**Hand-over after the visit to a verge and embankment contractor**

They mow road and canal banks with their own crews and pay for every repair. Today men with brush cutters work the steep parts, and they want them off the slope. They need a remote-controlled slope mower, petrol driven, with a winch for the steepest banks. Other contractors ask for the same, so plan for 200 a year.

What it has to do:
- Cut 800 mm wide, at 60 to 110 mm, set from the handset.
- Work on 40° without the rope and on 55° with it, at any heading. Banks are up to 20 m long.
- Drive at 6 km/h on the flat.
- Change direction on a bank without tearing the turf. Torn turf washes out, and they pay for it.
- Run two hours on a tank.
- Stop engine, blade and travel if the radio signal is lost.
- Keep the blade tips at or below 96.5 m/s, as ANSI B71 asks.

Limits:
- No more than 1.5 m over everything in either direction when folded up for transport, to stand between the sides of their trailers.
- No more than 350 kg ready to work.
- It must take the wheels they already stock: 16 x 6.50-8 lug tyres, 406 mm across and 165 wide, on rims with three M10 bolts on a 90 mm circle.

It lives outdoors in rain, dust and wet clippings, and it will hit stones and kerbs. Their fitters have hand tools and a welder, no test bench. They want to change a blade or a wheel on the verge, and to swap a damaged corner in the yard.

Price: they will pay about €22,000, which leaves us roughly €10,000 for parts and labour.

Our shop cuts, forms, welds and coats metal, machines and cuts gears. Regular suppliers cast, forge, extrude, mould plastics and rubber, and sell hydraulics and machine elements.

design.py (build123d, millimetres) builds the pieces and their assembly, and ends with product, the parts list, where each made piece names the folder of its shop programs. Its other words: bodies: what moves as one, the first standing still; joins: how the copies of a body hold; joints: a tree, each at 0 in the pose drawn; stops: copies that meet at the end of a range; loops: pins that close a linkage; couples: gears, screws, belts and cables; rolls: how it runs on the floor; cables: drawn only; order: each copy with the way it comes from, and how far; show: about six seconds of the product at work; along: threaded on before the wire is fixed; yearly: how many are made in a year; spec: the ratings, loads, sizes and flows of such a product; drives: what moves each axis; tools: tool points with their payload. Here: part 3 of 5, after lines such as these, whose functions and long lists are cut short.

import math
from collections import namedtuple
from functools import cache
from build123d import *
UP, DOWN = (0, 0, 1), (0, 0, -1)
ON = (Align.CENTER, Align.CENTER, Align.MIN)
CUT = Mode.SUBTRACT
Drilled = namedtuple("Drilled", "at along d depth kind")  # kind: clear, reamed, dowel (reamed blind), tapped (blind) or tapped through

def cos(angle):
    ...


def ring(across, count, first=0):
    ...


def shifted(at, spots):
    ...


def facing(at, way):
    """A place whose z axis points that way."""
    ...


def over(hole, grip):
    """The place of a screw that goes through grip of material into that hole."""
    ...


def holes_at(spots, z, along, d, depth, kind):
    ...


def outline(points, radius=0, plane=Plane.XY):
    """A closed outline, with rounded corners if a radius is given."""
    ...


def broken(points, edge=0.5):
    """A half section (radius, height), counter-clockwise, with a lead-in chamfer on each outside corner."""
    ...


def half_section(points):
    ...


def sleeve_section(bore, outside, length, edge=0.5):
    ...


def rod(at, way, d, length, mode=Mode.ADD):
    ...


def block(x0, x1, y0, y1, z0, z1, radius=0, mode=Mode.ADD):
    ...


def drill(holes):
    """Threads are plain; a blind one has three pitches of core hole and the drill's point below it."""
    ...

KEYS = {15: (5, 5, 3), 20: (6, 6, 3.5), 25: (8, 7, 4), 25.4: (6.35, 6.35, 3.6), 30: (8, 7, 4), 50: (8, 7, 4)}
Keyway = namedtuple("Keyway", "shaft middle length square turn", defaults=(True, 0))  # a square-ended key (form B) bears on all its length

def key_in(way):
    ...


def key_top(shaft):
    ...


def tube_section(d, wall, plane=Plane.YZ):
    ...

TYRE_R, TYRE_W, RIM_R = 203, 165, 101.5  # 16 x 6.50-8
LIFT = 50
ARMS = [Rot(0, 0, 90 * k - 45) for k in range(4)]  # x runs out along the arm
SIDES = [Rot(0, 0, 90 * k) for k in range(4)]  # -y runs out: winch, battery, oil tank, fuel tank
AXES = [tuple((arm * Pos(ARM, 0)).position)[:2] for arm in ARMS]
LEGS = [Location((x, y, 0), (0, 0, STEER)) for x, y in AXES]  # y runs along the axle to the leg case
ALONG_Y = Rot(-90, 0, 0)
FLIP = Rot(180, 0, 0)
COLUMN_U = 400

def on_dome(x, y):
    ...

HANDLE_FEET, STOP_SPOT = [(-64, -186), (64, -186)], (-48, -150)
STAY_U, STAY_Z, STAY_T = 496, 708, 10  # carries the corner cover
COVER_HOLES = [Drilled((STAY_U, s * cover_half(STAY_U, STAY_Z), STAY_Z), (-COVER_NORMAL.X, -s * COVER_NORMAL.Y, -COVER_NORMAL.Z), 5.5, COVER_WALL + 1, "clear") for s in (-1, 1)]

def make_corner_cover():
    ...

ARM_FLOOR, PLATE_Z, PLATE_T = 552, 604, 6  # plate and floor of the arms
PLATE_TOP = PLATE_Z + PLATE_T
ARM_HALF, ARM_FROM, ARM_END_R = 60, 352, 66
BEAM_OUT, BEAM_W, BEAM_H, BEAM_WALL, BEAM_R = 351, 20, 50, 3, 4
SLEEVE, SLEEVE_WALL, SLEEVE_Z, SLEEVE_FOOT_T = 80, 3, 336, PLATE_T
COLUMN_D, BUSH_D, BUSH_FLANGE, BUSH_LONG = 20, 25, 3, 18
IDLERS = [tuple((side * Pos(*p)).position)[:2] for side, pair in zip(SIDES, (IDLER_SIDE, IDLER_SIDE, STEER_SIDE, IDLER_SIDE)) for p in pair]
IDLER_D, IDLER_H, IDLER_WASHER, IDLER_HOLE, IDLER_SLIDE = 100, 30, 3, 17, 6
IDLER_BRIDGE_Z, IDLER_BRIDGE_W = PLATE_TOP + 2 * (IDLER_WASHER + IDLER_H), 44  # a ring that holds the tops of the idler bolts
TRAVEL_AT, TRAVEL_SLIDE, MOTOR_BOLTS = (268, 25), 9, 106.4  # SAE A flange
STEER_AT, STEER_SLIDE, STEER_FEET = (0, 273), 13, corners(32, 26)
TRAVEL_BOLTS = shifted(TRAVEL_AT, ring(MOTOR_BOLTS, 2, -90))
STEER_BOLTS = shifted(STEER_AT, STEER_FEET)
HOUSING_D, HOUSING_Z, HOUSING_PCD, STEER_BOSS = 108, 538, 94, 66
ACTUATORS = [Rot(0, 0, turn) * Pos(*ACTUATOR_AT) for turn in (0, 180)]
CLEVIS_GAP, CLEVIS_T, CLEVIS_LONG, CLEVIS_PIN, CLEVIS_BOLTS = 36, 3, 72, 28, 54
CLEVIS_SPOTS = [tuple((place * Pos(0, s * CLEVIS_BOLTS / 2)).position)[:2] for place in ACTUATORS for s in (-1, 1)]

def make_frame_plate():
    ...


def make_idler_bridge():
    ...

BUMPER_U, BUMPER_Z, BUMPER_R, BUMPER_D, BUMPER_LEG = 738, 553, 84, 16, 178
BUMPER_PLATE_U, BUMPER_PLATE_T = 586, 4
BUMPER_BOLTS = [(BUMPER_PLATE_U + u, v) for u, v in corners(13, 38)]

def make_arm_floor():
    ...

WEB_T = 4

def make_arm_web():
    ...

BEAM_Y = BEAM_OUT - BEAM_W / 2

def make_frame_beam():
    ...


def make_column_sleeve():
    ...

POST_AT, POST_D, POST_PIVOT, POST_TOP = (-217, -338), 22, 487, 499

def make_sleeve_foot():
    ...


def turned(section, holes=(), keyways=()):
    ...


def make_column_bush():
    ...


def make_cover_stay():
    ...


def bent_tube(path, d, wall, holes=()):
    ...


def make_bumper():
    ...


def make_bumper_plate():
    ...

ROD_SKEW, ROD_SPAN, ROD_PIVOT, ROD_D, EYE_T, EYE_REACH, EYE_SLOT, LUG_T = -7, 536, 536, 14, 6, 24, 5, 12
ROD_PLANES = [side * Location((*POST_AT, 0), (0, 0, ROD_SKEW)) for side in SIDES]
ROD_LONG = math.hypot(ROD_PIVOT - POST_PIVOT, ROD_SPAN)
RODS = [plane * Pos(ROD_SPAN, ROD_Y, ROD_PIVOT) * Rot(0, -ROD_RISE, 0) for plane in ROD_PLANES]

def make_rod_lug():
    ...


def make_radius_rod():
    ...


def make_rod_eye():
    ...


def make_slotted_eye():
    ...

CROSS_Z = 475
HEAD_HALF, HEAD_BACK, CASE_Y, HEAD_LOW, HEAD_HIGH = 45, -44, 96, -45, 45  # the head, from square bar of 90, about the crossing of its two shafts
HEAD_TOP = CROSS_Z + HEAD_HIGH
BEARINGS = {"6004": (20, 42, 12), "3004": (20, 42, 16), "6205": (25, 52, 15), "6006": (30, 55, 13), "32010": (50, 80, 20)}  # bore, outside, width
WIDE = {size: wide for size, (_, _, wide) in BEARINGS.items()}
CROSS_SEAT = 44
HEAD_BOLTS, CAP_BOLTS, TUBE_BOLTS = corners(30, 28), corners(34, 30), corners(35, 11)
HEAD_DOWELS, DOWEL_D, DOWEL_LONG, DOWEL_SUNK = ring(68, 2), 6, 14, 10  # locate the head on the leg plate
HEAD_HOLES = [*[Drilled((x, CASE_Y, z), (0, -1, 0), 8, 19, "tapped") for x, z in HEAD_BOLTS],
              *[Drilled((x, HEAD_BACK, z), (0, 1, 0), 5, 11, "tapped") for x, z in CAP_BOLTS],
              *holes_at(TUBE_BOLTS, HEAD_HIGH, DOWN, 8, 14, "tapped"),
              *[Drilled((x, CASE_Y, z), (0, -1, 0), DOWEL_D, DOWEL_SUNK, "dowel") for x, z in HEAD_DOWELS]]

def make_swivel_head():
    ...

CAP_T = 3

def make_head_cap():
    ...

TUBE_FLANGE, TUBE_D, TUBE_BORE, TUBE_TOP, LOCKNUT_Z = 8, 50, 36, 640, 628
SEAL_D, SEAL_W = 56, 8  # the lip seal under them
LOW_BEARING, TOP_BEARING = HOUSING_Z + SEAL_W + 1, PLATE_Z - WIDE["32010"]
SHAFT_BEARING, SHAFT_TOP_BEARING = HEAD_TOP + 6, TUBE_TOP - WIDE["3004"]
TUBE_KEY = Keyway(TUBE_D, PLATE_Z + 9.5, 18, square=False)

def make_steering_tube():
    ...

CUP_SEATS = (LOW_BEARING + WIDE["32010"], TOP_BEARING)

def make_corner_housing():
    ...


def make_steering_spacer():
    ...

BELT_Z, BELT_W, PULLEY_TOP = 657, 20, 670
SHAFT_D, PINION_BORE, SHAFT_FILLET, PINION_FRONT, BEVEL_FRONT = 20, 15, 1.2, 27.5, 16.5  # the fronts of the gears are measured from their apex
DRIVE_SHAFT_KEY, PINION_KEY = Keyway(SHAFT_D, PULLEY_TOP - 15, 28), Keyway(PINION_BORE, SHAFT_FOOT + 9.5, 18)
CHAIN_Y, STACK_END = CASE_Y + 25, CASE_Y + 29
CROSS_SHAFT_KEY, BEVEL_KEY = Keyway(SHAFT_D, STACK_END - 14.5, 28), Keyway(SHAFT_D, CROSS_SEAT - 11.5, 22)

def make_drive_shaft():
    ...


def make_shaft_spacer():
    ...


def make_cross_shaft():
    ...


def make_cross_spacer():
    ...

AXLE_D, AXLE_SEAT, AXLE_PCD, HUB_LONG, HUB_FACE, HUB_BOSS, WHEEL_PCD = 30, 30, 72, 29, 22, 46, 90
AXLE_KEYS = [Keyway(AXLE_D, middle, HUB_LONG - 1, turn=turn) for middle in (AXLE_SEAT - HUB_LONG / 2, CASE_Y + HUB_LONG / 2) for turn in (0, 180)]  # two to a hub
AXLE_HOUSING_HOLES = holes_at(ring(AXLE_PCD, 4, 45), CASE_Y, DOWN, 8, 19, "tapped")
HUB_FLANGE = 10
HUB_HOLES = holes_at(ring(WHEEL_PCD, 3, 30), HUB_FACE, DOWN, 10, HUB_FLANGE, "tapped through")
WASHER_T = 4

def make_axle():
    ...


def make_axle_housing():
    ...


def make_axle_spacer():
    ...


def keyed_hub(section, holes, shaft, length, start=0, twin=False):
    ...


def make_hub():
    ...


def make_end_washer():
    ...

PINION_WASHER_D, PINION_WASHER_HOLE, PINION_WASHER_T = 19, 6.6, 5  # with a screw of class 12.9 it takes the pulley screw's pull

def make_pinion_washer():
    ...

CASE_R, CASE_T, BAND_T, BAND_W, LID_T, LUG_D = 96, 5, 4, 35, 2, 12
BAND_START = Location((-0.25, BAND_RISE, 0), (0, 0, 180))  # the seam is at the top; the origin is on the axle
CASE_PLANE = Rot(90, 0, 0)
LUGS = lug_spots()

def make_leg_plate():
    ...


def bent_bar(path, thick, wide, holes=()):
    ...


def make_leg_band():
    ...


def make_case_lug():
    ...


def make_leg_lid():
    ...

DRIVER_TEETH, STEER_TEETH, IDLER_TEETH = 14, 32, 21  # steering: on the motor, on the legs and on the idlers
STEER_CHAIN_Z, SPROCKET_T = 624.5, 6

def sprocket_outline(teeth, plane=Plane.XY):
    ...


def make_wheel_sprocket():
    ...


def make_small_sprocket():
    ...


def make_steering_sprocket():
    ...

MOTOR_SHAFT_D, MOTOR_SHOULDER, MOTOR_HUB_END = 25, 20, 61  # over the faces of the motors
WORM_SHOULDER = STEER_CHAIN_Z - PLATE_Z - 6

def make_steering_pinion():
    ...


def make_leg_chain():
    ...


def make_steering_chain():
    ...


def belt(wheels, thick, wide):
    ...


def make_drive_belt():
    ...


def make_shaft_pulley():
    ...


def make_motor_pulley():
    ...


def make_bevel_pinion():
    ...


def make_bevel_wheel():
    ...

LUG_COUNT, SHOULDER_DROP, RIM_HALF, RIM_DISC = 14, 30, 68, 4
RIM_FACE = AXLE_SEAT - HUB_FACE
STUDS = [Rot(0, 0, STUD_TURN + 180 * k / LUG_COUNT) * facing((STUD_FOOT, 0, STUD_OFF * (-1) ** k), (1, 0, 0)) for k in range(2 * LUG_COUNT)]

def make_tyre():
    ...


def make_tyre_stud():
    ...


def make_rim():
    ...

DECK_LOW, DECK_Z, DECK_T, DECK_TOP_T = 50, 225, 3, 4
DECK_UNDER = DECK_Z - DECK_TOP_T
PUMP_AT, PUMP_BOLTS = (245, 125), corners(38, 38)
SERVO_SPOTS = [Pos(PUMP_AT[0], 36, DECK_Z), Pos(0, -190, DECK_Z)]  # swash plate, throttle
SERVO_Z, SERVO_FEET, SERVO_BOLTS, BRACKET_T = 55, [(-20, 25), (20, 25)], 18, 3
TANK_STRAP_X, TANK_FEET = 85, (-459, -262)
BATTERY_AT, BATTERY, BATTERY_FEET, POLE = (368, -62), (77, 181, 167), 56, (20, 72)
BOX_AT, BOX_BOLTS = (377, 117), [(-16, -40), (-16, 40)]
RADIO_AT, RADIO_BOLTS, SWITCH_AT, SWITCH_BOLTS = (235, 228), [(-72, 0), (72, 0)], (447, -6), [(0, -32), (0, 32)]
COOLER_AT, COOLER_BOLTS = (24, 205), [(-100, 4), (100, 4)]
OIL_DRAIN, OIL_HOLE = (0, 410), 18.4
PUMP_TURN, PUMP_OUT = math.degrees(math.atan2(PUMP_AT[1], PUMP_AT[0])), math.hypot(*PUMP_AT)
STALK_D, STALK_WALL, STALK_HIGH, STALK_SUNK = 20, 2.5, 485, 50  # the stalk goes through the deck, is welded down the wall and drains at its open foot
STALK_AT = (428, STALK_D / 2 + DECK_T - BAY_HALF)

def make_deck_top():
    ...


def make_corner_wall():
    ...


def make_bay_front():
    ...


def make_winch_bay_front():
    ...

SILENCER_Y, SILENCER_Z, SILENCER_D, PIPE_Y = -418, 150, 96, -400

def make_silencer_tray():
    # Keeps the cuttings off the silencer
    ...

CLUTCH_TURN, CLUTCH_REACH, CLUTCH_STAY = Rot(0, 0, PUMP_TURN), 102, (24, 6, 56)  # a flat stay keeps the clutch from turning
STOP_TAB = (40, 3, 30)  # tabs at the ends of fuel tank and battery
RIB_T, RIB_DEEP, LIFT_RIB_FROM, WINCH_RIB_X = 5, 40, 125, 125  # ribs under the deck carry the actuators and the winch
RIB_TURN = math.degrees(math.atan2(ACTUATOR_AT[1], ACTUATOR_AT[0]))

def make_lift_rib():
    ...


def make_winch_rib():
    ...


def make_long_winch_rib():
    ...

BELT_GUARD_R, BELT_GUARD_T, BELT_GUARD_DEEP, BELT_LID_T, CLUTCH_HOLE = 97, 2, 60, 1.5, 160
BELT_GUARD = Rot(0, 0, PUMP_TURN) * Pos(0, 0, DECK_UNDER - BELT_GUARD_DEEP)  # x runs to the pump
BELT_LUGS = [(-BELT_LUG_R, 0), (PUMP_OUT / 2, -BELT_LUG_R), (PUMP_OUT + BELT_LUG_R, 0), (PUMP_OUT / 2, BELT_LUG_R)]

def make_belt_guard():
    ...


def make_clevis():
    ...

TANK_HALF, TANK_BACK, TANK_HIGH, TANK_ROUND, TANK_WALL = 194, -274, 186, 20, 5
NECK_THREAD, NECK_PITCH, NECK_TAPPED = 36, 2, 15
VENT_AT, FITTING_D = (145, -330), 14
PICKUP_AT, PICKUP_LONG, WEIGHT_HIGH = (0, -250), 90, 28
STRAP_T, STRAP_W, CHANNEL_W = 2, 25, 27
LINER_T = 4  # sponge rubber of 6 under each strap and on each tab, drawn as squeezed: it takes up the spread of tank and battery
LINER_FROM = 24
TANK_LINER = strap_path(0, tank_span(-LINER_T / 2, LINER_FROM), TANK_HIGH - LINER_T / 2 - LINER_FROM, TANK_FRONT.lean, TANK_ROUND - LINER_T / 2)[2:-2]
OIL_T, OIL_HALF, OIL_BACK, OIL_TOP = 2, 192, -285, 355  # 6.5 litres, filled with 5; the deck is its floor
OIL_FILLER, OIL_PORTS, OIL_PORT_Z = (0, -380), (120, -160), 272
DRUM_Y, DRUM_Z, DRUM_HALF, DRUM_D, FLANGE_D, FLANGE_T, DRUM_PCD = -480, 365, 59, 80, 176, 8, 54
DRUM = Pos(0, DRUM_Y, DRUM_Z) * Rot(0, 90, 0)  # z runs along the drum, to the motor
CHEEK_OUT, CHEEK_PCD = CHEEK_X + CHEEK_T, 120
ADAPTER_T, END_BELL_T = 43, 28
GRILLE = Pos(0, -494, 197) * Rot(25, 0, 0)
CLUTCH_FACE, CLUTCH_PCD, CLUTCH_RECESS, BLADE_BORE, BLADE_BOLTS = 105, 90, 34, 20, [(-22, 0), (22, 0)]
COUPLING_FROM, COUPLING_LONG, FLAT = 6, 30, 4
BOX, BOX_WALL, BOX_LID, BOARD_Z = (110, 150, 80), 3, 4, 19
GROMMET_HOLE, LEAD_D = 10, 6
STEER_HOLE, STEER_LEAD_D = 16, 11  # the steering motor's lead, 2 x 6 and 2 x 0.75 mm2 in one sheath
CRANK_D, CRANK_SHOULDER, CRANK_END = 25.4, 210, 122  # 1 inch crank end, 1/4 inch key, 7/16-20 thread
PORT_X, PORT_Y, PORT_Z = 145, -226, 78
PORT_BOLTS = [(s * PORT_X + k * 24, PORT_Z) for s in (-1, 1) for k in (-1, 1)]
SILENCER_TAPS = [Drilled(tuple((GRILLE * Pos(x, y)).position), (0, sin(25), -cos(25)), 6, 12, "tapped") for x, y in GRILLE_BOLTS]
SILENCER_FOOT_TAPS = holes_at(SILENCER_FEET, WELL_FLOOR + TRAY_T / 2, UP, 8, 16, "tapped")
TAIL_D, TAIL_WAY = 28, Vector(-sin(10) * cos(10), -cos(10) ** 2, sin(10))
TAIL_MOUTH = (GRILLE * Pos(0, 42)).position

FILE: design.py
def make_silencer():
    z, elbow = DECK_Z + PORT_Z, TAIL_MOUTH - TAIL_WAY * 50
    with BuildPart() as tail:
        rod(elbow, TAIL_WAY, TAIL_D, 80)
        rod(elbow + Vector(0, 0, 16), DOWN, TAIL_D + 6, 40)
        split(bisect_by=Plane(GRILLE * Pos(0, 0, -2)), keep=Keep.BOTTOM)
    with BuildPart() as silencer:
        rod((-160, SILENCER_Y, SILENCER_Z), (1, 0, 0), SILENCER_D, 320)
        fillet(silencer.edges().filter_by(GeomType.CIRCLE), 8)
        pipe = Location(Plane(origin=(0, PORT_Y - 6, z), x_dir=(0, -1, 0), z_dir=(1, 0, 0)))
        for s in (-1, 1):
            add(Pos(s * PORT_X, 0) * pipe * bent_tube([PORT_Y - 6 - PIPE_Y - 45, (90, 45), z - SILENCER_Z - 70], 26, 1.5))
            block(s * PORT_X - 34, s * PORT_X + 34, PORT_Y - 6, PORT_Y, z - 18, z + 18)
        for hole in SILENCER_TAPS:
            rod(hole.at, hole.along, 12, 32)
        for hole in SILENCER_FOOT_TAPS:
            rod(hole.at, hole.along, 18, 20)
        add(tail.part)
        rod(elbow, TAIL_WAY, TAIL_D - 3, 80, CUT)
        drill(SILENCER_TAPS + SILENCER_FOOT_TAPS + [Drilled((x, PORT_Y, z), (0, -1, 0), 9, 6, "clear") for x, _ in PORT_BOLTS])
    return silencer.part


# Two XPZ belts on 160 and 125 pass 13 kW; the engine gives 9.4 at its governed speed.
V_PULLEY_H, V_GROOVES, CRANK_PULLEY_D, PUMP_PULLEY_D, V_DEEP, PUMP_SHAFT_D = 28, (8, 20), 160, 125, 8, 15
V_PULLEY_Z = CRANK_SHOULDER - V_PULLEY_H


def v_pulley(d, bore):
    rim, root = d / 2 + 2, d / 2 - V_DEEP
    grooves = [p for z in V_GROOVES for p in ((rim, z - 4.85), (root, z - 3.6), (root, z + 3.6), (rim, z + 4.85))]
    return keyed_hub([(bore / 2, 0), (22, 0), (22, 10), (root - 6, 10), (root - 6, 0), (rim, 0), *grooves, (rim, V_PULLEY_H), (root - 6, V_PULLEY_H), (root - 6, 18), (22, 18), (22, V_PULLEY_H), (bore / 2, V_PULLEY_H)],
                     [], bore, V_PULLEY_H)


def make_crank_pulley():
    return v_pulley(CRANK_PULLEY_D, CRANK_D)


def make_pump_pulley():
    return v_pulley(PUMP_PULLEY_D, PUMP_SHAFT_D)


def make_pump_belt():
    return belt([(0, 0, CRANK_PULLEY_D / 2 - V_DEEP), (*PUMP_AT, PUMP_PULLEY_D / 2 - V_DEEP)], V_DEEP, 7)


CLUTCH_SEAT = CRANK_END - 2
CLUTCH_TAPS = holes_at(ring(CLUTCH_PCD, 4, 45), CLUTCH_FACE, UP, 8, 16, "tapped")


def make_clutch_rotor():
    with BuildPart() as rotor:
        revolve(half_section([(CLUTCH_RECESS / 2, CLUTCH_FACE), (58, CLUTCH_FACE), (58, 128), (78, 128), (78, 152), (22, 152), (22, 180), (26, 180), (26, V_PULLEY_Z), (CRANK_D / 2, V_PULLEY_Z), (CRANK_D / 2, CLUTCH_SEAT),
                              (6, CLUTCH_SEAT), (6, CLUTCH_SEAT - 5), (CLUTCH_RECESS / 2, CLUTCH_SEAT - 5)]), Axis.Z)
        block(0, key_top(CRANK_D), -3.175, 3.175, CRANK_END, V_PULLEY_Z, mode=CUT)
        drill(CLUTCH_TAPS)
    return rotor.part


def make_clutch_field():
    wide, thick, _ = CLUTCH_STAY
    with BuildPart() as field:
        revolve(half_section([(22.05, 152.1), (72, 152.1), (72, 179.9), (22.05, 179.9)]), Axis.Z)
        block(60, CLUTCH_REACH + 20, -14, 14, 174, 178, 6)
        block(CLUTCH_REACH - wide / 2 - 1, CLUTCH_REACH + wide / 2 + 1, -thick / 2 - 0.5, thick / 2 + 0.5, 174, 178, mode=CUT)
    return field.part


PUMP_HIGH, PORT_BOSS = 167, 6
HOSE_D, HOSE_PITCH, HOSE_LOW = 20, 28, 350  # four pressure hoses lie one over the other
PUMP_TAPS = holes_at(PUMP_BOLTS, 0, UP, 8, 20, "tapped")
PUMP_PORTS = {"a": ((36, -50, HOSE_LOW - DECK_Z), (0, -1, 0)), "b": ((36, -50, HOSE_LOW + HOSE_PITCH - DECK_Z), (0, -1, 0)), "suction": ((-50, 25, 25), (-1, 0, 0)), "drain": ((-24, 24, PUMP_HIGH), UP)}
PUMP_KEY = Keyway(PUMP_SHAFT_D, V_PULLEY_Z + 12, 22)
PUMP_TAP = Drilled((0, 0, V_PULLEY_Z + 0.5), UP, 6, 16, "tapped")


def make_pump():
    with BuildPart() as pump:
        block(-50, 50, -50, 50, 0, 85, 12)
        block(-44, 44, -44, 44, 85, 108, 6)
        block(-50, 50, -50, 50, 108, PUMP_HIGH, 1)
        for spot, out in PUMP_PORTS.values():
            rod(spot, out, 24, PORT_BOSS)
        rod((0, 0, 0), DOWN, 50, 8)
        rod((0, 0, -8), UP, 22.1, 38, CUT)
        rod((0, -50, SERVO_Z), (0, 1, 0), 10.1, 20, CUT)
        drill(PUMP_TAPS)
    return pump.part


def make_pump_shaft():
    return turned([(0, V_PULLEY_Z + 0.5), (PUMP_SHAFT_D / 2, V_PULLEY_Z + 0.5), (PUMP_SHAFT_D / 2, CRANK_SHOULDER), (11, CRANK_SHOULDER), (11, DECK_Z + 29.9), (0, DECK_Z + 29.9)], [PUMP_TAP], [PUMP_KEY])


def flatted_shaft(inside, out):
    with BuildPart() as shaft:
        rod((0, 0, 0.1 - inside), UP, 10, inside + out - 0.1)
        block(-6, 6, -6, -FLAT, 4, out, mode=CUT)
    return shaft.part


def make_pump_trunnion():
    return flatted_shaft(20, 17)


SERVO_TAPS = holes_at([(-SERVO_BOLTS, 0), (SERVO_BOLTS, 0)], 0, DOWN, 5, 10, "tapped")


def make_servo():
    with BuildPart() as servo:
        block(-26, 26, -18, 48, -46, 0, 5)
        rod((0, 0, 0), DOWN, 10.1, 15, CUT)
        drill(SERVO_TAPS)
    return servo.part


def make_servo_shaft():
    return flatted_shaft(15, 20)


def make_servo_arm():
    with BuildPart() as arm:
        rod((0, 0, -14.9), UP, 10, 27)
        block(-6, 6, -38, 6, 12, 16, 5)
    return arm.part


ORBIT_EAR, ORBIT_LONG, MOTOR_KEY = 12, 160, Keyway(MOTOR_SHAFT_D, MOTOR_HUB_END - 18.5, 32)  # the length is that with the brake
MOTOR_TAP = Drilled((0, 0, MOTOR_HUB_END - 0.5), DOWN, 8, 19, "tapped")
TRAVEL_PORTS = [(30, 31, -134 + k * HOSE_PITCH) for k in range(2)]
VALVE_PORTS = [(HOSE_LOW - DRUM_Z + k * HOSE_PITCH, 76, -71) for k in range(4)]  # two to the pump, two to the travel motor
VALVE_COILS, COIL_LONG = [(x, 54, -96) for x in (10, 60)], 46


def orbital_motor():
    with BuildPart() as motor:
        with BuildSketch(Plane.XY.offset(-ORBIT_EAR)):
            Circle(44)
            SlotCenterToCenter(MOTOR_BOLTS, 26)
        extrude(amount=ORBIT_EAR)
        rod((0, 0, 0), UP, 82.5, 3)
        rod((0, 0, 0), DOWN, 70, ORBIT_LONG)
        rod((0, 0, 0), DOWN, 80, 44)  # brake
        rod((0, 0, 3), DOWN, 32.1, 43, CUT)
        drill(holes_at(ring(MOTOR_BOLTS, 2), 0, DOWN, 13, ORBIT_EAR, "clear"))
    return motor.part


def make_travel_motor():
    with BuildPart() as motor:
        add(orbital_motor())
        block(-30, 30, 0, 48, -150, -90, 4)
    return motor.part


def make_winch_motor():
    with BuildPart() as motor:
        add(orbital_motor())
        block(VALVE_PORTS[0][0] - 16, VALVE_PORTS[-1][0] + 16, 24, 76, -96, -46, 4)  # valve block
        for coil in VALVE_COILS:
            rod(coil, DOWN, 34, COIL_LONG)
    return motor.part


def motor_shaft(inside, shoulder):
    r, end = MOTOR_SHAFT_D / 2, MOTOR_HUB_END - 0.5
    return turned([(0, 0.1 - inside), (16, 0.1 - inside), (16, shoulder), (r, shoulder), (r, end), (0, end)], [MOTOR_TAP], [MOTOR_KEY])


def make_orbital_shaft():
    return motor_shaft(40, MOTOR_SHOULDER)


WORM_TAPS = holes_at(STEER_FEET, 0, DOWN, 8, 16, "tapped")


def make_steering_motor():
    with BuildPart() as motor:
        block(-48, 48, -42, 42, -100, 0, 10)
        rod((40, -4, -62), (1, 0, 0), 80, 150)
        rod((0, 0, 0), DOWN, 32.1, 60, CUT)
        drill(WORM_TAPS)
    return motor.part


def make_steering_motor_shaft():
    return motor_shaft(60, WORM_SHOULDER)


COOLER_CORE, COOLER_PORTS = (170, -37, 8, 33, 213), [(100, -22, 200), (100, -22, 55)]  # width, front, back, foot and top; inlet and outlet


def make_oil_cooler():
    wide, front, back, foot, top = COOLER_CORE
    fan = (0, back, (foot + top) / 2)
    with BuildPart() as cooler:
        block(-wide / 2, wide / 2, front, back, foot, top)
        for z in range(foot + 8, top - 8, 12):
            block(16 - wide / 2, wide / 2 - 16, front, front + 4, z, z + 8, mode=CUT)
        rod(fan, (0, 1, 0), 166, 30)
        rod(Vector(fan) + Vector(0, 6, 0), (0, 1, 0), 156, 24, CUT)
        rod(fan, (0, 1, 0), 70, 36)
        for x, y in COOLER_BOLTS:
            s = math.copysign(1, x)
            block(s * wide / 2, s * (wide / 2 + 3), y - 18, y + 12, 0, top)
            block(s * wide / 2, x + s * 10, y - 18, y + 12, 0, 4)
        for port in COOLER_PORTS:
            rod(port, (-1, 0, 0), 20, 16)
        drill(holes_at(COOLER_BOLTS, 0, UP, 6.6, 4, "clear"))
    return cooler.part


ACTUATOR_LONG, PISTON = PLATE_Z - DECK_Z - 2 * CLEVIS_PIN, 180


def actuator_eye(z):
    rod((-17.5, 0, z), (1, 0, 0), 24, 35)
    rod((-17.5, 0, z), (1, 0, 0), 10.1, 35, CUT)


def make_lift_actuator():
    with BuildPart() as case:
        block(-22, 22, -22, 78, 22, 66, 12)
        rod((0, 54, 66), UP, 42, 104)
        rod((0, 0, 66), UP, 40, 178)
        rod((0, 0, 7), UP, 20, 16)
        actuator_eye(0)
        rod((0, 0, PISTON - LIFT), UP, 30.2, LIFT + 20, CUT)
        rod((0, 0, PISTON), UP, 20.1, 70, CUT)
    return case.part


def make_lift_rod():
    with BuildPart() as ram:
        rod((0, 0, PISTON), UP, 30, 20)
        rod((0, 0, PISTON), UP, 20, ACTUATOR_LONG - PISTON - 6)
        actuator_eye(ACTUATOR_LONG)
    return ram.part


PIN_GRIP = CLEVIS_GAP + 2 * CLEVIS_T + 0.3


def make_clevis_pin():
    return turned([(0, -3), (7, -3), (7, 0), (5, 0), (5, PIN_GRIP), (4, PIN_GRIP), (4, PIN_GRIP + 1.05), (5, PIN_GRIP + 1.05), (5, PIN_GRIP + 3.3), (4.3, PIN_GRIP + 4), (0, PIN_GRIP + 4)])


def make_pin_clip():
    with BuildPart() as clip:
        extrude(tube_section(16, 4, Plane.XY), 1)
        extrude(outline([(0, -3.3), (3, -3.3), (9, -4.2), (9, 4.2), (3, 3.3), (0, 3.3)]), 1, dir=UP, mode=CUT)
    return clip.part


def make_idler_sleeve():
    return turned([(8.1, 0), (12, 0), (12, 4), (11, 4), (11, IDLER_H - 4), (12, IDLER_H - 4), (12, IDLER_H), (8.1, IDLER_H)])


IDLER_HUB = [(25, IDLER_H - 1.5), (13, IDLER_H - 1.5), (13, IDLER_H - 4.05), (11.05, IDLER_H - 4.05), (11.05, 4.05), (13, 4.05), (13, 1.5), (25, 1.5)]
IDLER_Z = [PLATE_TOP + IDLER_WASHER + level * IDLER_H for level in (0, 1)]  # chain, then belt


def make_idler_roller():
    r, middle = IDLER_D / 2, BELT_Z - IDLER_Z[1]
    rim = [(25, -3), (r - 6, -3), (r - 6, -12.5), (r + 3, -12.5), (r + 3, -11), (r, -11)]
    return turned([*IDLER_HUB, *[(x, middle + z) for x, z in rim], *[(x, middle - z) for x, z in reversed(rim)]])


def make_idler_sprocket():
    with BuildPart() as sprocket:
        extrude(sprocket_outline(IDLER_TEETH, Plane.XY.offset(STEER_CHAIN_Z - IDLER_Z[0] - 3.5)), 7)
        rod((0, 0, 0), UP, 40, IDLER_H, CUT)
        revolve(half_section(IDLER_HUB), Axis.Z)
    return sprocket.part


def make_battery():
    x, y, z = BATTERY
    with BuildPart() as battery:
        block(-x / 2, x / 2, -y / 2, y / 2, 0, z)
        chamfer(battery.faces().sort_by(Axis.Z)[-1].edges(), 2)
        for s in (-1, 1):
            rod((POLE[0], s * POLE[1], z), UP, 14, 10)
    return battery.part


def make_strap_liner():
    half, leg, corner = (BATTERY[0] + LINER_T) / 2, BATTERY[2] - LINER_FROM, LINER_T / 2 + STRAP_T
    with BuildPart() as liner:
        with Locations(Pos(half, 0, BATTERY[2] + LINER_T / 2 - corner - leg) * CASE_PLANE * Rot(0, 0, 90)):
            add(bent_bar([leg, (90, corner), 2 * (half - corner), (90, corner), leg], LINER_T, STRAP_W))
    return liner.part


def make_tank_liner():
    return bent_bar(TANK_LINER, LINER_T, STRAP_W)


def make_tab_pad():
    wide, _, high = STOP_TAB
    with BuildPart() as pad:
        block(5 - wide / 2, wide / 2 - 5, high - STRAP_W, high, -LINER_T, 0)
    return pad.part


def grommet(hole, sheet, lead=LEAD_D):
    bore, seat, lip = lead / 2, hole / 2 + 0.05 * (hole - lead) + 0.1, 0.6 * hole
    return turned([(bore, -2), (hole / 2 - 0.2, -2), (lip, 0), (seat, 0), (seat, sheet), (lip, sheet), (hole / 2 - 0.2, sheet + 2), (bore, sheet + 2)])


def make_deck_grommet():
    return grommet(14, DECK_TOP_T)


def make_lid_grommet():
    return grommet(GROMMET_HOLE, BOX_LID)


def make_steering_grommet():
    return grommet(STEER_HOLE, BOX_LID, STEER_LEAD_D)


def make_axle_seal():
    """The body is stretched over the hub, and the lip runs on the face of the housing."""
    return turned([(HUB_BOSS / 2 + r, z) for r, z in ((-0.6, 0), (3, 0), (4.4, 4), (1.5, 4.4), (5, 6.4), (4.6, 7), (-0.6, 4.8))])


def make_steering_seal():
    lip, seat = SEAL_D / 2, BEARINGS["32010"][1] / 2 + 0.1
    return turned([(lip + 2, 0), (seat, 0), (seat, SEAL_W), (seat - 2, SEAL_W), (seat - 2, 2), (lip + 3.5, 2), (lip + 3.5, 7), (lip + 1.5, 7), (lip, 5.5), (lip, 5)])


def make_main_switch():
    with BuildPart() as switch:
        block(-19, 19, -40, 40, 0, 4, 8)
        block(-19, 19, -23, 23, 4, 40, 6)
        rod((0, 0, 40), UP, 22, 14)
        block(-4, 4, -20, 20, 54, 72, 2)
        drill(holes_at(SWITCH_BOLTS, 0, UP, 6.6, 4, "clear"))
    return switch.part


def make_radio_receiver():
    with BuildPart() as radio:
        block(-82, 82, -14, 14, 0, 4, 6)
        block(-62, 62, -28, 28, 0, 46, 8)
        rod((-44, 0, 46), UP, 9, 140)
        drill(holes_at(RADIO_BOLTS, 0, UP, 6.6, 4, "clear"))
    return radio.part


LAMP_TAP = Drilled((-20, 0, -14), (1, 0, 0), 6, 11, "tapped through")


def make_lamp_base():
    return turned([(STALK_D / 2 + 0.05, -28), (20, -28), (20, -6), (36, 0), (36, 6), (0, 6), (0, 0), (STALK_D / 2 + 0.05, 0)], [LAMP_TAP])


def make_lamp_lens():
    with BuildPart() as lens:
        rod((0, 0, 6), UP, 72, 42)
        fillet(lens.faces().sort_by(Axis.Z)[-1].edges(), 10)
    return lens.part


def make_stop_button():
    return turned([(0, -12), (11, -12), (11, 0), (14, 0), (14, 5), (8, 5), (8, 9), (19, 9), (19, 14), (12, 19), (0, 20)])


def make_stop_contacts():
    return turned([(0, -44), (15, -44), (15, 0), (11, 0), (11, -12), (0, -12)])


HANDLE_TAPS = [Drilled(tuple(at + normal * 0.03), tuple(normal), 6, 11, "tapped") for at, normal in (on_dome(*foot) for foot in HANDLE_FEET)]


def make_hood_handle():
    left, right = (Vector(h.at) + Vector(h.along) * 13 for h in HANDLE_TAPS)
    bow = Edge.make_three_point_arc(left, (left + right) / 2 + Vector(0, -2, 12), right)
    with BuildPart() as handle:
        with BuildSketch(Plane(origin=left, x_dir=(0, 1, 0), z_dir=bow % 0)):
            Ellipse(6, 3.5)
        sweep(path=bow)
        for hole in HANDLE_TAPS:
            rod(hole.at, hole.along, 16, 20)
        drill(HANDLE_TAPS)
    return handle.part


def make_fuel_cap():
    with BuildPart() as cap:
        revolve(half_section([(31, -14), (36, -14), (36, 3), (31, 8), (0, 9), (0, 0), (15, 0), (15, -14), (NECK_THREAD / 2, -14), (NECK_THREAD / 2, 0), (31, 0)]), Axis.Z)
        with Locations((0, 0, -4)):
            with PolarLocations(39, 12):
                Cylinder(5, 30, mode=CUT)
    return cap.part


def tank_fitting(d, long):
    """A hose stub in a grommet, with a body of that size in the tank."""
    r = FITTING_D / 2
    return turned([(0, -long), (d / 2, -long), (d / 2, -10), (r - 0.5, -10), (r + 1, -TANK_WALL - 0.5), (r + 0.4, -TANK_WALL - 0.5), (r + 0.4, 0), (11, 0), (11, 4), (4, 4), (4, 16), (0, 16)])


def make_fuel_pickup():
    return tank_fitting(6, PICKUP_LONG)


def make_vent_valve():
    return tank_fitting(12, 34)


def make_pickup_weight():
    return turned([(0, 0), (8, 0), (12, 4), (12, 16), (8, 20), (3, 20), (3, WEIGHT_HIGH), (0, WEIGHT_HIGH)])


def make_oil_cap():
    return turned([(0, -75), (2, -75), (2, -12), (10, -12), (10, 0), (24, 0), (24, 16), (20, 20), (0, 20)])


def make_drain_plug():
    with BuildPart() as plug:
        revolve(half_section([(0, -12), (10, -12), (10, 0), (12.5, 0), (12.5, 4), (0, 4)]), Axis.Z)
        extrude(hexagon(10, 4), 7, dir=DOWN, mode=CUT)
    return plug.part


def make_oil_filter():
    return turned([(0, -12), (10, -12), (10, 0), (36, 0), (36, 62), (30, 70), (8, 70), (8, 82), (0, 82)])


def make_hose_nipple():
    with BuildPart() as nipple:
        revolve(half_section([(4, -12), (10, -12), (10, 8), (6.5, 8), (6.5, 26), (4, 26)]), Axis.Z)
        extrude(outline(ring(27 / cos(30), 6)), 8, dir=UP)
        rod((0, 0, 0), UP, 8, 8, CUT)
    return nipple.part


def make_lock_nut():
    with BuildPart() as nut:
        revolve(half_section([(TUBE_D / 2, 0), (35, 0), (35, 7), (30.5, 11), (TUBE_D / 2, 11)]), Axis.Z)
        with PolarLocations(35, 4):
            Box(5, 6, 30, mode=CUT)
    return nut.part


def make_wing_nut():
    with BuildPart() as nut:
        Cone(8, 6.3, 10.4, align=ON)
        for s in (-1, 1):
            extrude(outline([(s * 6, 3.7), (s * 20, 12), (s * 20, 20), (s * 13, 20), (s * 5, 10.4)], plane=Plane.XZ), 1.6, both=True)
        rod((0, 0, 0), UP, 8, 10.4, CUT)
    return nut.part


# ---------------------------------------------------------------- standard parts
HEADS = {"ISO4762": {5: (8.5, 5, 4), 6: (10, 6, 5), 8: (13, 8, 6), 10: (16, 10, 8)},  # across, high, key
         "ISO7380": {3: (5.7, 1.65, 2), 4: (7.6, 2.2, 2.5), 5: (9.5, 2.75, 3), 6: (10.5, 3.3, 4), 8: (14, 4.4, 5)},
         "ISO4017": {6: (10, 4), 8: (13, 5.3), 10: (16, 6.4), 11.11: (15.9, 7), 12: (18, 7.5), 16: (24, 10)},
         "ISO7040": {6: (10, 5.2, 7), 8: (13, 6.8, 9.2), 12: (18, 10.8, 14.4), 16: (24, 14.8, 19.6)}}


def hexagon(flats, z=0):
    return outline(ring(flats / cos(30), 6), plane=Plane.XY.offset(z))


@cache
def screw(name):
    kind, size = name.split()
    d, length = (float(v) for v in size[1:].split("x"))
    with BuildPart() as part:
        revolve(half_section([(0, -length), (d / 2 - 0.4, -length), (d / 2, 0.4 - length), (d / 2, 0), (0, 0)]), Axis.Z)
        if kind == "ISO4026":
            extrude(hexagon(d / 2), 0.45 * d, dir=DOWN, mode=CUT)
        elif kind == "ISO4017":
            extrude(hexagon(HEADS[kind][d][0]), HEADS[kind][d][1], dir=UP)
        else:
            across, high, key = HEADS[kind][d]
            shoulder = [(across / 2, 0.9 * high), (0.45 * across, high)] if kind == "ISO4762" else [(across / 2, 0.15 * high), (0.4 * across, 0.6 * high), (0.23 * across, high)]
            revolve(half_section([(0, 0), (across / 2, 0), *shoulder, (0, high)]), Axis.Z)
            extrude(hexagon(key, high), 0.55 * high, dir=DOWN, mode=CUT)
    return part.part


@cache
def lock_nut(d):
    flats, high, top = HEADS["ISO7040"][d]
    with BuildPart() as nut:
        extrude(hexagon(flats), high, dir=UP)
        rod((0, 0, 0), UP, 0.9 * flats, top)
        rod((0, 0, 0), UP, d, top, CUT)
    return nut.part


def make_pivot_screw():
    """ISO 7379: a shoulder of 10 x 8 on an M8 thread."""
    with BuildPart() as pivot:
        revolve(half_section([(0, -21), (3.5, -21), (4, -20.5), (4, -8), (5, -8), (5, 0), (8, 0), (8, 7), (0, 7)]), Axis.Z)
        extrude(hexagon(5, 7), 4, dir=DOWN, mode=CUT)
    return pivot.part


@cache
def plain_ring(bore, outside, high):
    return turned(sleeve_section(bore, outside, high, high))


@cache
def bearing_ring(size, outer):
    bore, outside, wide = BEARINGS[size]
    race = bore / 2 + 0.16 * (outside - bore)
    if outer:
        return turned(broken([(race + 1.5, 0), (outside / 2, 0), (outside / 2, wide), (race + 1.5, wide), (race + 0.05, wide - 0.6), (race + 0.05, 0.6)], 0.4))
    return turned(sleeve_section(bore, 2 * race, wide, 0.4))


@cache
def taper_ring(outer):
    """The cup, or the cone with its rollers; the cone's back face is at the foot."""
    bore, outside, wide = BEARINGS["32010"]
    if outer:
        return turned(broken([(37.55, 4.5), (outside / 2, 4.5), (outside / 2, wide), (33.05, wide)], 0.4))
    return turned(broken([(bore / 2, 0), (32, 0), (37.5, 4.5), (33, wide), (bore / 2, wide)], 0.4))


@cache
def key(way):
    width, high, _ = KEYS[way.shaft]
    with BuildPart() as part:
        with BuildSketch(Plane.YZ):
            if way.square:
                Rectangle(width, way.length)
            else:
                SlotOverall(way.length, width, rotation=90)
        extrude(amount=high)
    return part.part


def make_head_dowel():
    r = DOWEL_D / 2 + 0.006  # m6
    return turned(broken([(0, 0), (r, 0), (r, DOWEL_LONG), (0, DOWEL_LONG)]))


# ---------------------------------------------------------------- places
CROSS = Pos(0, 0, CROSS_Z) * ALONG_Y
AXLE_LINE = Pos(0, 0, TYRE_R) * ALONG_Y
CASE_IN = CASE_Y + CASE_T
LID_Y = CASE_IN + BAND_W
DECK = Pos(0, 0, DECK_Z)
WINCH_RIB = Pos(RIB_T / 2, 0, DECK_UNDER) * Rot(0, 0, -90) * CASE_PLANE
GUARDED = SIDES[1:]
TANK = SIDES[3] * DECK
TRAVEL_MOTOR = Pos(*TRAVEL_AT, PLATE_Z) * Rot(0, 0, -90)
STEER_MOTOR = Pos(*STEER_AT, PLATE_Z)
WINCH_MOTOR = DRUM * Pos(0, 0, CHEEK_OUT + ADAPTER_T) * FLIP * Rot(0, 0, 180)
PUMP = Pos(*PUMP_AT)
SERVOS = [spot * Pos(0, 0, SERVO_Z) * ALONG_Y for spot in SERVO_SPOTS]
POWER_BOX = DECK * Pos(*BOX_AT)
LAMP = Pos(*STALK_AT, DECK_Z + STALK_HIGH)
STOP_BUTTON = facing(*on_dome(*STOP_SPOT))
OIL_BOSSES = [SIDES[2] * place for place in (Pos(*OIL_FILLER, OIL_TOP), *[Pos(x, OIL_BACK, OIL_PORT_Z) * ALONG_Y for x in OIL_PORTS])] + [Pos(*OIL_DRAIN, DECK_UNDER) * FLIP]
COOLER = DECK * Pos(*COOLER_AT)
ACROSS_X = Location(Plane.YZ)
STOP_TABS = [DECK * Pos(x, y) * Rot(0, 0, turn) * Pos(0, -half - LINER_T) * CASE_PLANE for x, y, half in ((TANK_BACK - 56, 0, TANK_HALF), (*BATTERY_AT, BATTERY[1] / 2)) for turn in (0, 180)]
CHAIN_IDLERS, BELT_IDLERS = ([Pos(x, y, z) for x, y in IDLERS] for z in IDLER_Z)
PINS = [place * facing((-PIN_GRIP / 2 + 0.15, 0, z), (1, 0, 0)) for place in ACTUATORS for z in (DECK_Z + CLEVIS_PIN, PLATE_Z - CLEVIS_PIN)]


def at(z):
    return Pos(0, 0, z)


def on_case(y):
    return Pos(0, y, TYRE_R) * CASE_PLANE


def heads(spots, z, way=UP):
    """Screws whose heads bear at that height and point that way."""
    return [facing((x, y, z), way) for x, y in spots]


def into(place, holes, grip):
    return [place * over(hole, grip) for hole in holes]


def both_hands(x, y, z):
    """Two places, left and right, whose z axes point outward."""
    return [facing((s * x, y, z), (s, 0, 0)) for s in (-1, 1)]


def lay(piece, places, within=(Location(),)):
    return [outer * place * piece for outer in within for place in places]


# Every screw in a tapped hole is set with thread locker, and heads and leg cases are packed with grease and closed with liquid gasket
SCREWS = {
    "Housing screw": "ISO7380 M8x20", "Bumper screw": "ISO7380 M6x10", "Idler bolt": "ISO4017 M16x110", "Travel motor bolt": "ISO4017 M12x40", "Steering motor screw": "ISO7380 M8x20",
    "Motor shaft bolt": "ISO4017 M8x20", "Upper clevis screw": "ISO7380 M6x20", "Cover screw": "ISO7380 M5x12", "Tube screw": "ISO4762 M8x20", "Cap screw": "ISO4762 M5x12",
    "Head bolt": "ISO4017 M8x20", "Axle housing bolt": "ISO7380 M8x20", "Lid screw": "ISO7380 M6x12", "Pulley screw": "ISO7380 M8x20", "Cross shaft bolt": "ISO4017 M8x20",
    "Axle bolt": "ISO4017 M8x20", "Sprocket bolt": "ISO4017 M10x16", "Wheel bolt": "ISO4017 M10x16", "Column bolt": "ISO4017 M10x20", "Post bolt": "ISO4017 M10x20", "Engine bolt": "ISO4017 M10x25",
    "Pump bolt": "ISO4017 M8x20", "Pump pulley screw": "ISO7380 M6x16", "Holder bolt": "ISO4017 M8x20", "Blade bolt": "ISO4017 M10x25", "Exhaust screw": "ISO4762 M8x20",
    "Guard plate screw": "ISO7380 M6x12", "Lower clevis screw": "ISO4762 M6x16", "Strap screw": "ISO7380 M6x16", "Servo screw": "ISO4762 M5x10", "Servo foot screw": "ISO4762 M6x16",
    "Coupling screw": "ISO4026 M5x6", "Box screw": "ISO4017 M6x12", "Board screw": "ISO7380 M3x8", "Box lid screw": "ISO7380 M4x12", "Unit screw": "ISO4762 M6x16",
    "Lamp screw": "ISO4026 M6x10", "Bracket bolt": "ISO4017 M6x16", "Guard bolt": "ISO4017 M8x35", "Drum screw": "ISO7380 M8x16", "Cheek bolt": "ISO4017 M8x20",
    "Winch motor bolt": "ISO4017 M12x30", "Hoop bolt": "ISO4017 M8x45", "Tie screw": "ISO4762 M6x20", "Winch foot bolt": "ISO4017 M8x20", "Hood screw": "ISO7380 M8x20",
    "Handle screw": "ISO7380 M6x12", "Cross bar screw": "ISO4762 M8x20", "Pinion screw": "ISO4762 M6x16", "Silencer screw": "ISO7380 M8x16"}


def screws(name, places, within=(Location(),)):
    return lay(screw(SCREWS[name]), places, within)


if __name__ == "__main__":
    here = [Location()]
    steering_seats = [at(LOW_BEARING), at(PLATE_Z) * FLIP]
    cross_seats = [CROSS * at(CROSS_SEAT), CROSS * at(CASE_Y - WIDE["3004"])]
    axle_seats = [AXLE_LINE * at(AXLE_SEAT), AXLE_LINE * at(CASE_Y - WIDE["6006"])]
    axle_ends = [AXLE_LINE * at(AXLE_SEAT - HUB_LONG) * FLIP, AXLE_LINE * at(CASE_Y + HUB_LONG)]
    motor_ends = [motor * at(MOTOR_HUB_END) for motor in (TRAVEL_MOTOR, STEER_MOTOR)]
    tank_straps = [TANK * Location(Plane(origin=(s * TANK_STRAP_X, 0, 0), x_dir=(0, -1, 0), z_dir=(-1, 0, 0))) for s in (-1, 1)]
    drum_ends = [DRUM * FLIP, DRUM]
    bolts_only = slice(0, 4), slice(4, 8), slice(12, 14)
    assembly = Compound(children=[
        at(PLATE_Z) * make_frame_plate(),  # Frame plate-1
        *lay(make_arm_floor(), [at(ARM_FLOOR)], ARMS),  # Arm floor
        *lay(make_arm_web(), [Pos(0, y) * CASE_PLANE for y in (WEB_T - ARM_HALF, ARM_HALF)], ARMS),  # Arm web

        *lay(make_frame_beam(), [Pos(0, -BEAM_Y, PLATE_Z - BEAM_H / 2)], SIDES),  # Frame beam
        *lay(make_column_sleeve(), [Pos(COLUMN_U, 0, SLEEVE_Z)], ARMS),  # Column sleeve
        *lay(make_sleeve_foot(), [Pos(COLUMN_U, 0, SLEEVE_Z - SLEEVE_FOOT_T)], ARMS),  # Sleeve foot
        *lay(make_cover_stay(), [Pos(STAY_U - STAY_T / 2, 0) * ACROSS_X], ARMS),  # Cover stay
        *lay(make_rod_lug(), [Pos(ROD_SPAN, LUG_T - POST_D / 2, ROD_PIVOT) * CASE_PLANE], ROD_PLANES),  # Rod lug
        *lay(make_column_bush(), [Pos(COLUMN_U, 0, SLEEVE_Z - SLEEVE_FOOT_T - BUSH_FLANGE), Pos(COLUMN_U, 0, PLATE_TOP + BUSH_FLANGE) * FLIP], ARMS),  # Column bush
        *lay(make_corner_housing(), [Pos(x, y) for x, y in AXES]),  # Corner housing
        *screws("Housing screw", heads(ring(HOUSING_PCD, 4), PLATE_TOP), [Pos(x, y) for x, y in AXES]),  # Housing screw
        *lay(taper_ring(True), steering_seats, LEGS),  # Steering bearing outer
        *lay(make_steering_seal(), [at(HOUSING_Z)], LEGS),  # Steering seal
        *lay(make_bumper(), [Pos(BUMPER_U - BUMPER_LEG, -BUMPER_R, BUMPER_Z)], ARMS),  # Bumper
        *lay(make_bumper_plate(), [at(ARM_FLOOR - BUMPER_PLATE_T)], ARMS),  # Bumper plate
        *screws("Bumper screw", heads(BUMPER_BOLTS, ARM_FLOOR - BUMPER_PLATE_T, DOWN), ARMS),  # Bumper screw
        *lay(make_corner_cover(), ARMS),  # Corner cover
        *screws("Cover screw", into(Location(), COVER_HOLES, 0.23), ARMS),  # Cover screw
        *lay(make_idler_sleeve(), CHAIN_IDLERS),  # Sprocket sleeve
        *lay(make_idler_sprocket(), CHAIN_IDLERS),  # Idler sprocket
        *lay(make_idler_sleeve(), BELT_IDLERS),  # Idler sleeve
        *lay(make_idler_roller(), BELT_IDLERS),  # Idler roller
        *lay(plain_ring(IDLER_HOLE, 30, IDLER_WASHER), [Pos(x, y, z) for z in (PLATE_Z - IDLER_WASHER, PLATE_TOP, IDLER_BRIDGE_Z - IDLER_WASHER, IDLER_BRIDGE_Z + PLATE_T) for x, y in IDLERS]),  # Idler washer
        *screws("Idler bolt", heads(IDLERS, PLATE_Z - IDLER_WASHER, DOWN)),  # Idler bolt
        at(IDLER_BRIDGE_Z) * make_idler_bridge(),  # Idler bridge-1
        *lay(lock_nut(16), heads(IDLERS, IDLER_BRIDGE_Z + PLATE_T + IDLER_WASHER)),  # Idler nut
        TRAVEL_MOTOR * make_travel_motor(),  # Travel motor-1
        TRAVEL_MOTOR * make_orbital_shaft(),  # Travel motor shaft-1
        *screws("Travel motor bolt", heads(TRAVEL_BOLTS, PLATE_TOP + 2.5)),  # Travel motor bolt
        *lay(plain_ring(13, 24, 2.5), heads(TRAVEL_BOLTS, PLATE_TOP)),  # Travel motor washer
        *lay(lock_nut(12), heads(TRAVEL_BOLTS, PLATE_Z - ORBIT_EAR, DOWN)),  # Travel motor nut
        *lay(key(MOTOR_KEY), [key_in(MOTOR_KEY)], [TRAVEL_MOTOR, WINCH_MOTOR, STEER_MOTOR]),  # Motor key
        TRAVEL_MOTOR * at(MOTOR_SHOULDER) * make_motor_pulley(),  # Motor pulley-1
        STEER_MOTOR * make_steering_motor(),  # Steering motor-1
        STEER_MOTOR * make_steering_motor_shaft(),  # Steering motor shaft-1
        STEER_MOTOR * at(WORM_SHOULDER) * make_steering_pinion(),  # Steering pinion-1
        *lay(plain_ring(8.4, 16, 1.6), heads(STEER_BOLTS, PLATE_TOP) + heads(shifted(PUMP_AT, PUMP_BOLTS), DECK_UNDER, DOWN) + [leg * place for leg in LEGS for place in into(AXLE_LINE, AXLE_HOUSING_HOLES, CASE_T)]),  # Slot washer
        *screws("Steering motor screw", heads(STEER_BOLTS, PLATE_TOP + 1.6)),  # Steering motor screw
        *screws("Motor shaft bolt", [at(WASHER_T)], motor_ends),  # Motor shaft bolt
        at(STEER_CHAIN_Z) * make_steering_chain(),  # Steering chain-1
        at(BELT_Z) * make_drive_belt(),  # Drive belt-1
        *lay(make_clevis(), [DECK, at(PLATE_Z) * FLIP], ACTUATORS),  # Clevis
        *screws("Upper clevis screw", heads(CLEVIS_SPOTS, PLATE_TOP)),  # Upper clevis screw
        *lay(lock_nut(6), heads(CLEVIS_SPOTS, PLATE_Z - CLEVIS_T, DOWN)),  # Clevis nut
        *screws("Lower clevis screw", heads(CLEVIS_SPOTS, DECK_Z + CLEVIS_T)),  # Lower clevis screw
        *lay(make_lift_actuator(), [at(DECK_Z + CLEVIS_PIN)], ACTUATORS),  # Lift actuator
        *lay(make_lift_rod(), [at(DECK_Z + CLEVIS_PIN)], ACTUATORS),  # Lift rod
        *lay(make_clevis_pin(), PINS),  # Clevis pin
        *lay(make_pin_clip(), [at(PIN_GRIP + 0.02)], PINS),  # Pin clip
        *lay(make_radius_rod(), [Pos(-EYE_REACH, 0) * Rot(0, -90, 0)], RODS),  # Radius rod
        *lay(make_rod_eye(), [Rot(0, 0, 180) * CASE_PLANE * at(-EYE_T / 2)], RODS),  # Rod eye
        *lay(make_slotted_eye(), [Pos(-ROD_LONG, 0) * CASE_PLANE * at(-EYE_T / 2)], RODS),  # Slotted eye
        *lay(make_pivot_screw(), [Pos(x, -POST_D / 2 - 8, z) * CASE_PLANE for x, z in ((0, POST_PIVOT), (ROD_SPAN, ROD_PIVOT))], ROD_PLANES),  # Pivot screw

        *lay(make_steering_tube(), here, LEGS),  # Steering tube
        *lay(taper_ring(False), steering_seats, LEGS),  # Steering bearing inner
        *lay(make_steering_spacer(), [at(CUP_SEATS[0])], LEGS),  # Steering spacer
        *lay(key(TUBE_KEY), [key_in(TUBE_KEY)], LEGS),  # Tube key
        *lay(make_steering_sprocket(), [at(PLATE_Z)], LEGS),  # Steering sprocket
        *lay(make_lock_nut(), [at(LOCKNUT_Z)], LEGS),  # Lock nut
        *screws("Tube screw", heads(TUBE_BOLTS, HEAD_TOP + TUBE_FLANGE), LEGS),  # Tube screw
        *lay(make_swivel_head(), [at(CROSS_Z)], LEGS),  # Swivel head
        *lay(make_head_cap(), [Pos(0, HEAD_BACK, CROSS_Z) * CASE_PLANE], LEGS),  # Head cap
        *screws("Cap screw", into(at(CROSS_Z), HEAD_HOLES[bolts_only[1]], CAP_T), LEGS),  # Cap screw
        *screws("Head bolt", into(at(CROSS_Z), HEAD_HOLES[bolts_only[0]], CASE_T), LEGS),  # Head bolt
        *lay(make_head_dowel(), into(at(CROSS_Z), HEAD_HOLES[bolts_only[2]], -DOWEL_SUNK), LEGS),  # Head dowel
        *lay(make_leg_plate(), [on_case(CASE_IN)], LEGS),  # Leg plate
        *lay(make_leg_band(), [on_case(CASE_IN + BAND_W / 2) * BAND_START], LEGS),  # Leg band
        *lay(make_case_lug(), [*[leg * on_case(LID_Y) * Pos(x, y) for leg in LEGS for x, y in LUGS], *[BELT_GUARD * Pos(x, y) for x, y in BELT_LUGS]]),  # Case lug
        *lay(make_leg_lid(), [on_case(LID_Y + LID_T)], LEGS),  # Leg lid
        *screws("Lid screw", [*[leg * on_case(LID_Y + LID_T) * Pos(x, y) * FLIP for leg in LEGS for x, y in LUGS], *[BELT_GUARD * Pos(x, y, -BELT_LID_T) * FLIP for x, y in BELT_LUGS]]),  # Lid screw
        *lay(make_axle_housing(), [AXLE_LINE], LEGS),  # Axle housing
        *screws("Axle housing bolt", into(AXLE_LINE, AXLE_HOUSING_HOLES, CASE_T + 1.6), LEGS),  # Axle housing bolt
        *lay(make_leg_chain(), [on_case(CHAIN_Y)], LEGS),  # Leg chain
        *lay(make_drive_shaft(), here, LEGS),  # Drive shaft
        *lay(bearing_ring("6004", True), [at(SHAFT_BEARING)], LEGS),  # Lower shaft bearing outer
        *lay(bearing_ring("6004", False), [at(SHAFT_BEARING)], LEGS),  # Lower shaft bearing inner
        *lay(bearing_ring("3004", True), [at(SHAFT_TOP_BEARING)], LEGS),  # Upper shaft bearing outer
        *lay(bearing_ring("3004", False), [at(SHAFT_TOP_BEARING)], LEGS),  # Upper shaft bearing inner
        *lay(make_shaft_spacer(), [at(SHAFT_BEARING + WIDE["6004"])], LEGS),  # Shaft spacer
        *lay(make_bevel_pinion(), [at(CROSS_Z)], LEGS),  # Bevel pinion
        *lay(key(PINION_KEY), [key_in(PINION_KEY)], LEGS),  # Pinion key
        *lay(make_pinion_washer(), [at(CROSS_Z + PINION_FRONT) * FLIP], LEGS),  # Pinion washer
        *screws("Pinion screw", [at(CROSS_Z + PINION_FRONT - PINION_WASHER_T) * FLIP], LEGS),  # Pinion screw
        *lay(key(DRIVE_SHAFT_KEY), [key_in(DRIVE_SHAFT_KEY)], LEGS),  # Pulley key
        *lay(make_shaft_pulley(), [at(TUBE_TOP)], LEGS),  # Shaft pulley
        *screws("Pulley screw", [at(PULLEY_TOP + WASHER_T)], LEGS),  # Pulley screw
        *lay(make_cross_shaft(), [CROSS], LEGS),  # Cross shaft
        *lay(bearing_ring("3004", True), cross_seats, LEGS),  # Cross bearing outer
        *lay(bearing_ring("3004", False), cross_seats, LEGS),  # Cross bearing inner
        *lay(make_cross_spacer(), [CROSS * at(CROSS_SEAT + WIDE["3004"])], LEGS),  # Cross spacer
        *lay(make_bevel_wheel(), [CROSS], LEGS),  # Bevel wheel
        *lay(key(BEVEL_KEY), [CROSS * key_in(BEVEL_KEY)], LEGS),  # Bevel key
        *lay(key(CROSS_SHAFT_KEY), [CROSS * key_in(CROSS_SHAFT_KEY)], LEGS),  # Sprocket key
        *lay(make_small_sprocket(), [CROSS * at(CASE_Y)], LEGS),  # Small sprocket
        *screws("Cross shaft bolt", [CROSS * at(STACK_END + WASHER_T)], LEGS),  # Cross shaft bolt
        *lay(make_axle(), [AXLE_LINE], LEGS),  # Axle
        *lay(bearing_ring("6006", True), axle_seats, LEGS),  # Axle bearing outer
        *lay(bearing_ring("6006", False), axle_seats, LEGS),  # Axle bearing inner
        *lay(make_axle_spacer(), [AXLE_LINE * at(AXLE_SEAT + WIDE["6006"])], LEGS),  # Axle spacer
        *lay(key(AXLE_KEYS[0]), [AXLE_LINE * key_in(way) for way in AXLE_KEYS], LEGS),  # Axle key
        *lay(make_hub(), [AXLE_LINE * at(AXLE_SEAT) * FLIP, AXLE_LINE * at(CASE_Y)], LEGS),  # Hub
        *lay(make_axle_seal(), [AXLE_LINE * at(RIM_FACE + HUB_FLANGE)], LEGS),  # Axle seal
        *lay(make_end_washer(), [*[leg * end for leg in LEGS for end in (*axle_ends, CROSS * at(STACK_END))], *motor_ends, *[leg * at(PULLEY_TOP) for leg in LEGS]]),  # End washer
        *screws("Axle bolt", [end * at(WASHER_T) for end in axle_ends], LEGS),  # Axle bolt
        *lay(make_wheel_sprocket(), [AXLE_LINE * at(CASE_Y + HUB_FACE)], LEGS),  # Wheel sprocket
        *screws("Sprocket bolt", into(AXLE_LINE * at(CASE_Y), HUB_HOLES, SPROCKET_T), LEGS),  # Sprocket bolt
        *lay(make_rim(), [AXLE_LINE], LEGS),  # Rim
        *lay(make_tyre(), [AXLE_LINE], LEGS),  # Tyre
        *lay(make_tyre_stud(), [AXLE_LINE * stud for stud in STUDS], LEGS),  # Tyre stud
        *screws("Wheel bolt", into(AXLE_LINE * at(AXLE_SEAT) * FLIP, HUB_HOLES, RIM_DISC), LEGS),  # Wheel bolt

        at(DECK_UNDER) * make_deck_top(),  # Deck top-1
        *lay(make_corner_wall(), [Rot(0, 0, 90 * k - 90) for k in range(4)]),  # Corner wall
        *lay(make_bay_front(), GUARDED),  # Bay front
        Location() * make_winch_bay_front(),  # Winch bay front-1
        Location() * make_silencer_tray(),  # Silencer tray-1
        *lay(make_lift_rib(), [Rot(0, 0, RIB_TURN + turn) * Pos(0, RIB_T / 2, DECK_UNDER) * CASE_PLANE for turn in (0, 180)]),  # Lift rib
        Pos(WINCH_RIB_X, 0) * WINCH_RIB * make_winch_rib(),  # Winch rib-1
        Pos(-WINCH_RIB_X, 0) * WINCH_RIB * make_long_winch_rib(),  # Long winch rib-1
        BELT_GUARD * Pos(3 * PUMP_OUT / 4, -BELT_GUARD_R, BELT_GUARD_DEEP / 2) * make_belt_guard(),  # Belt guard-1
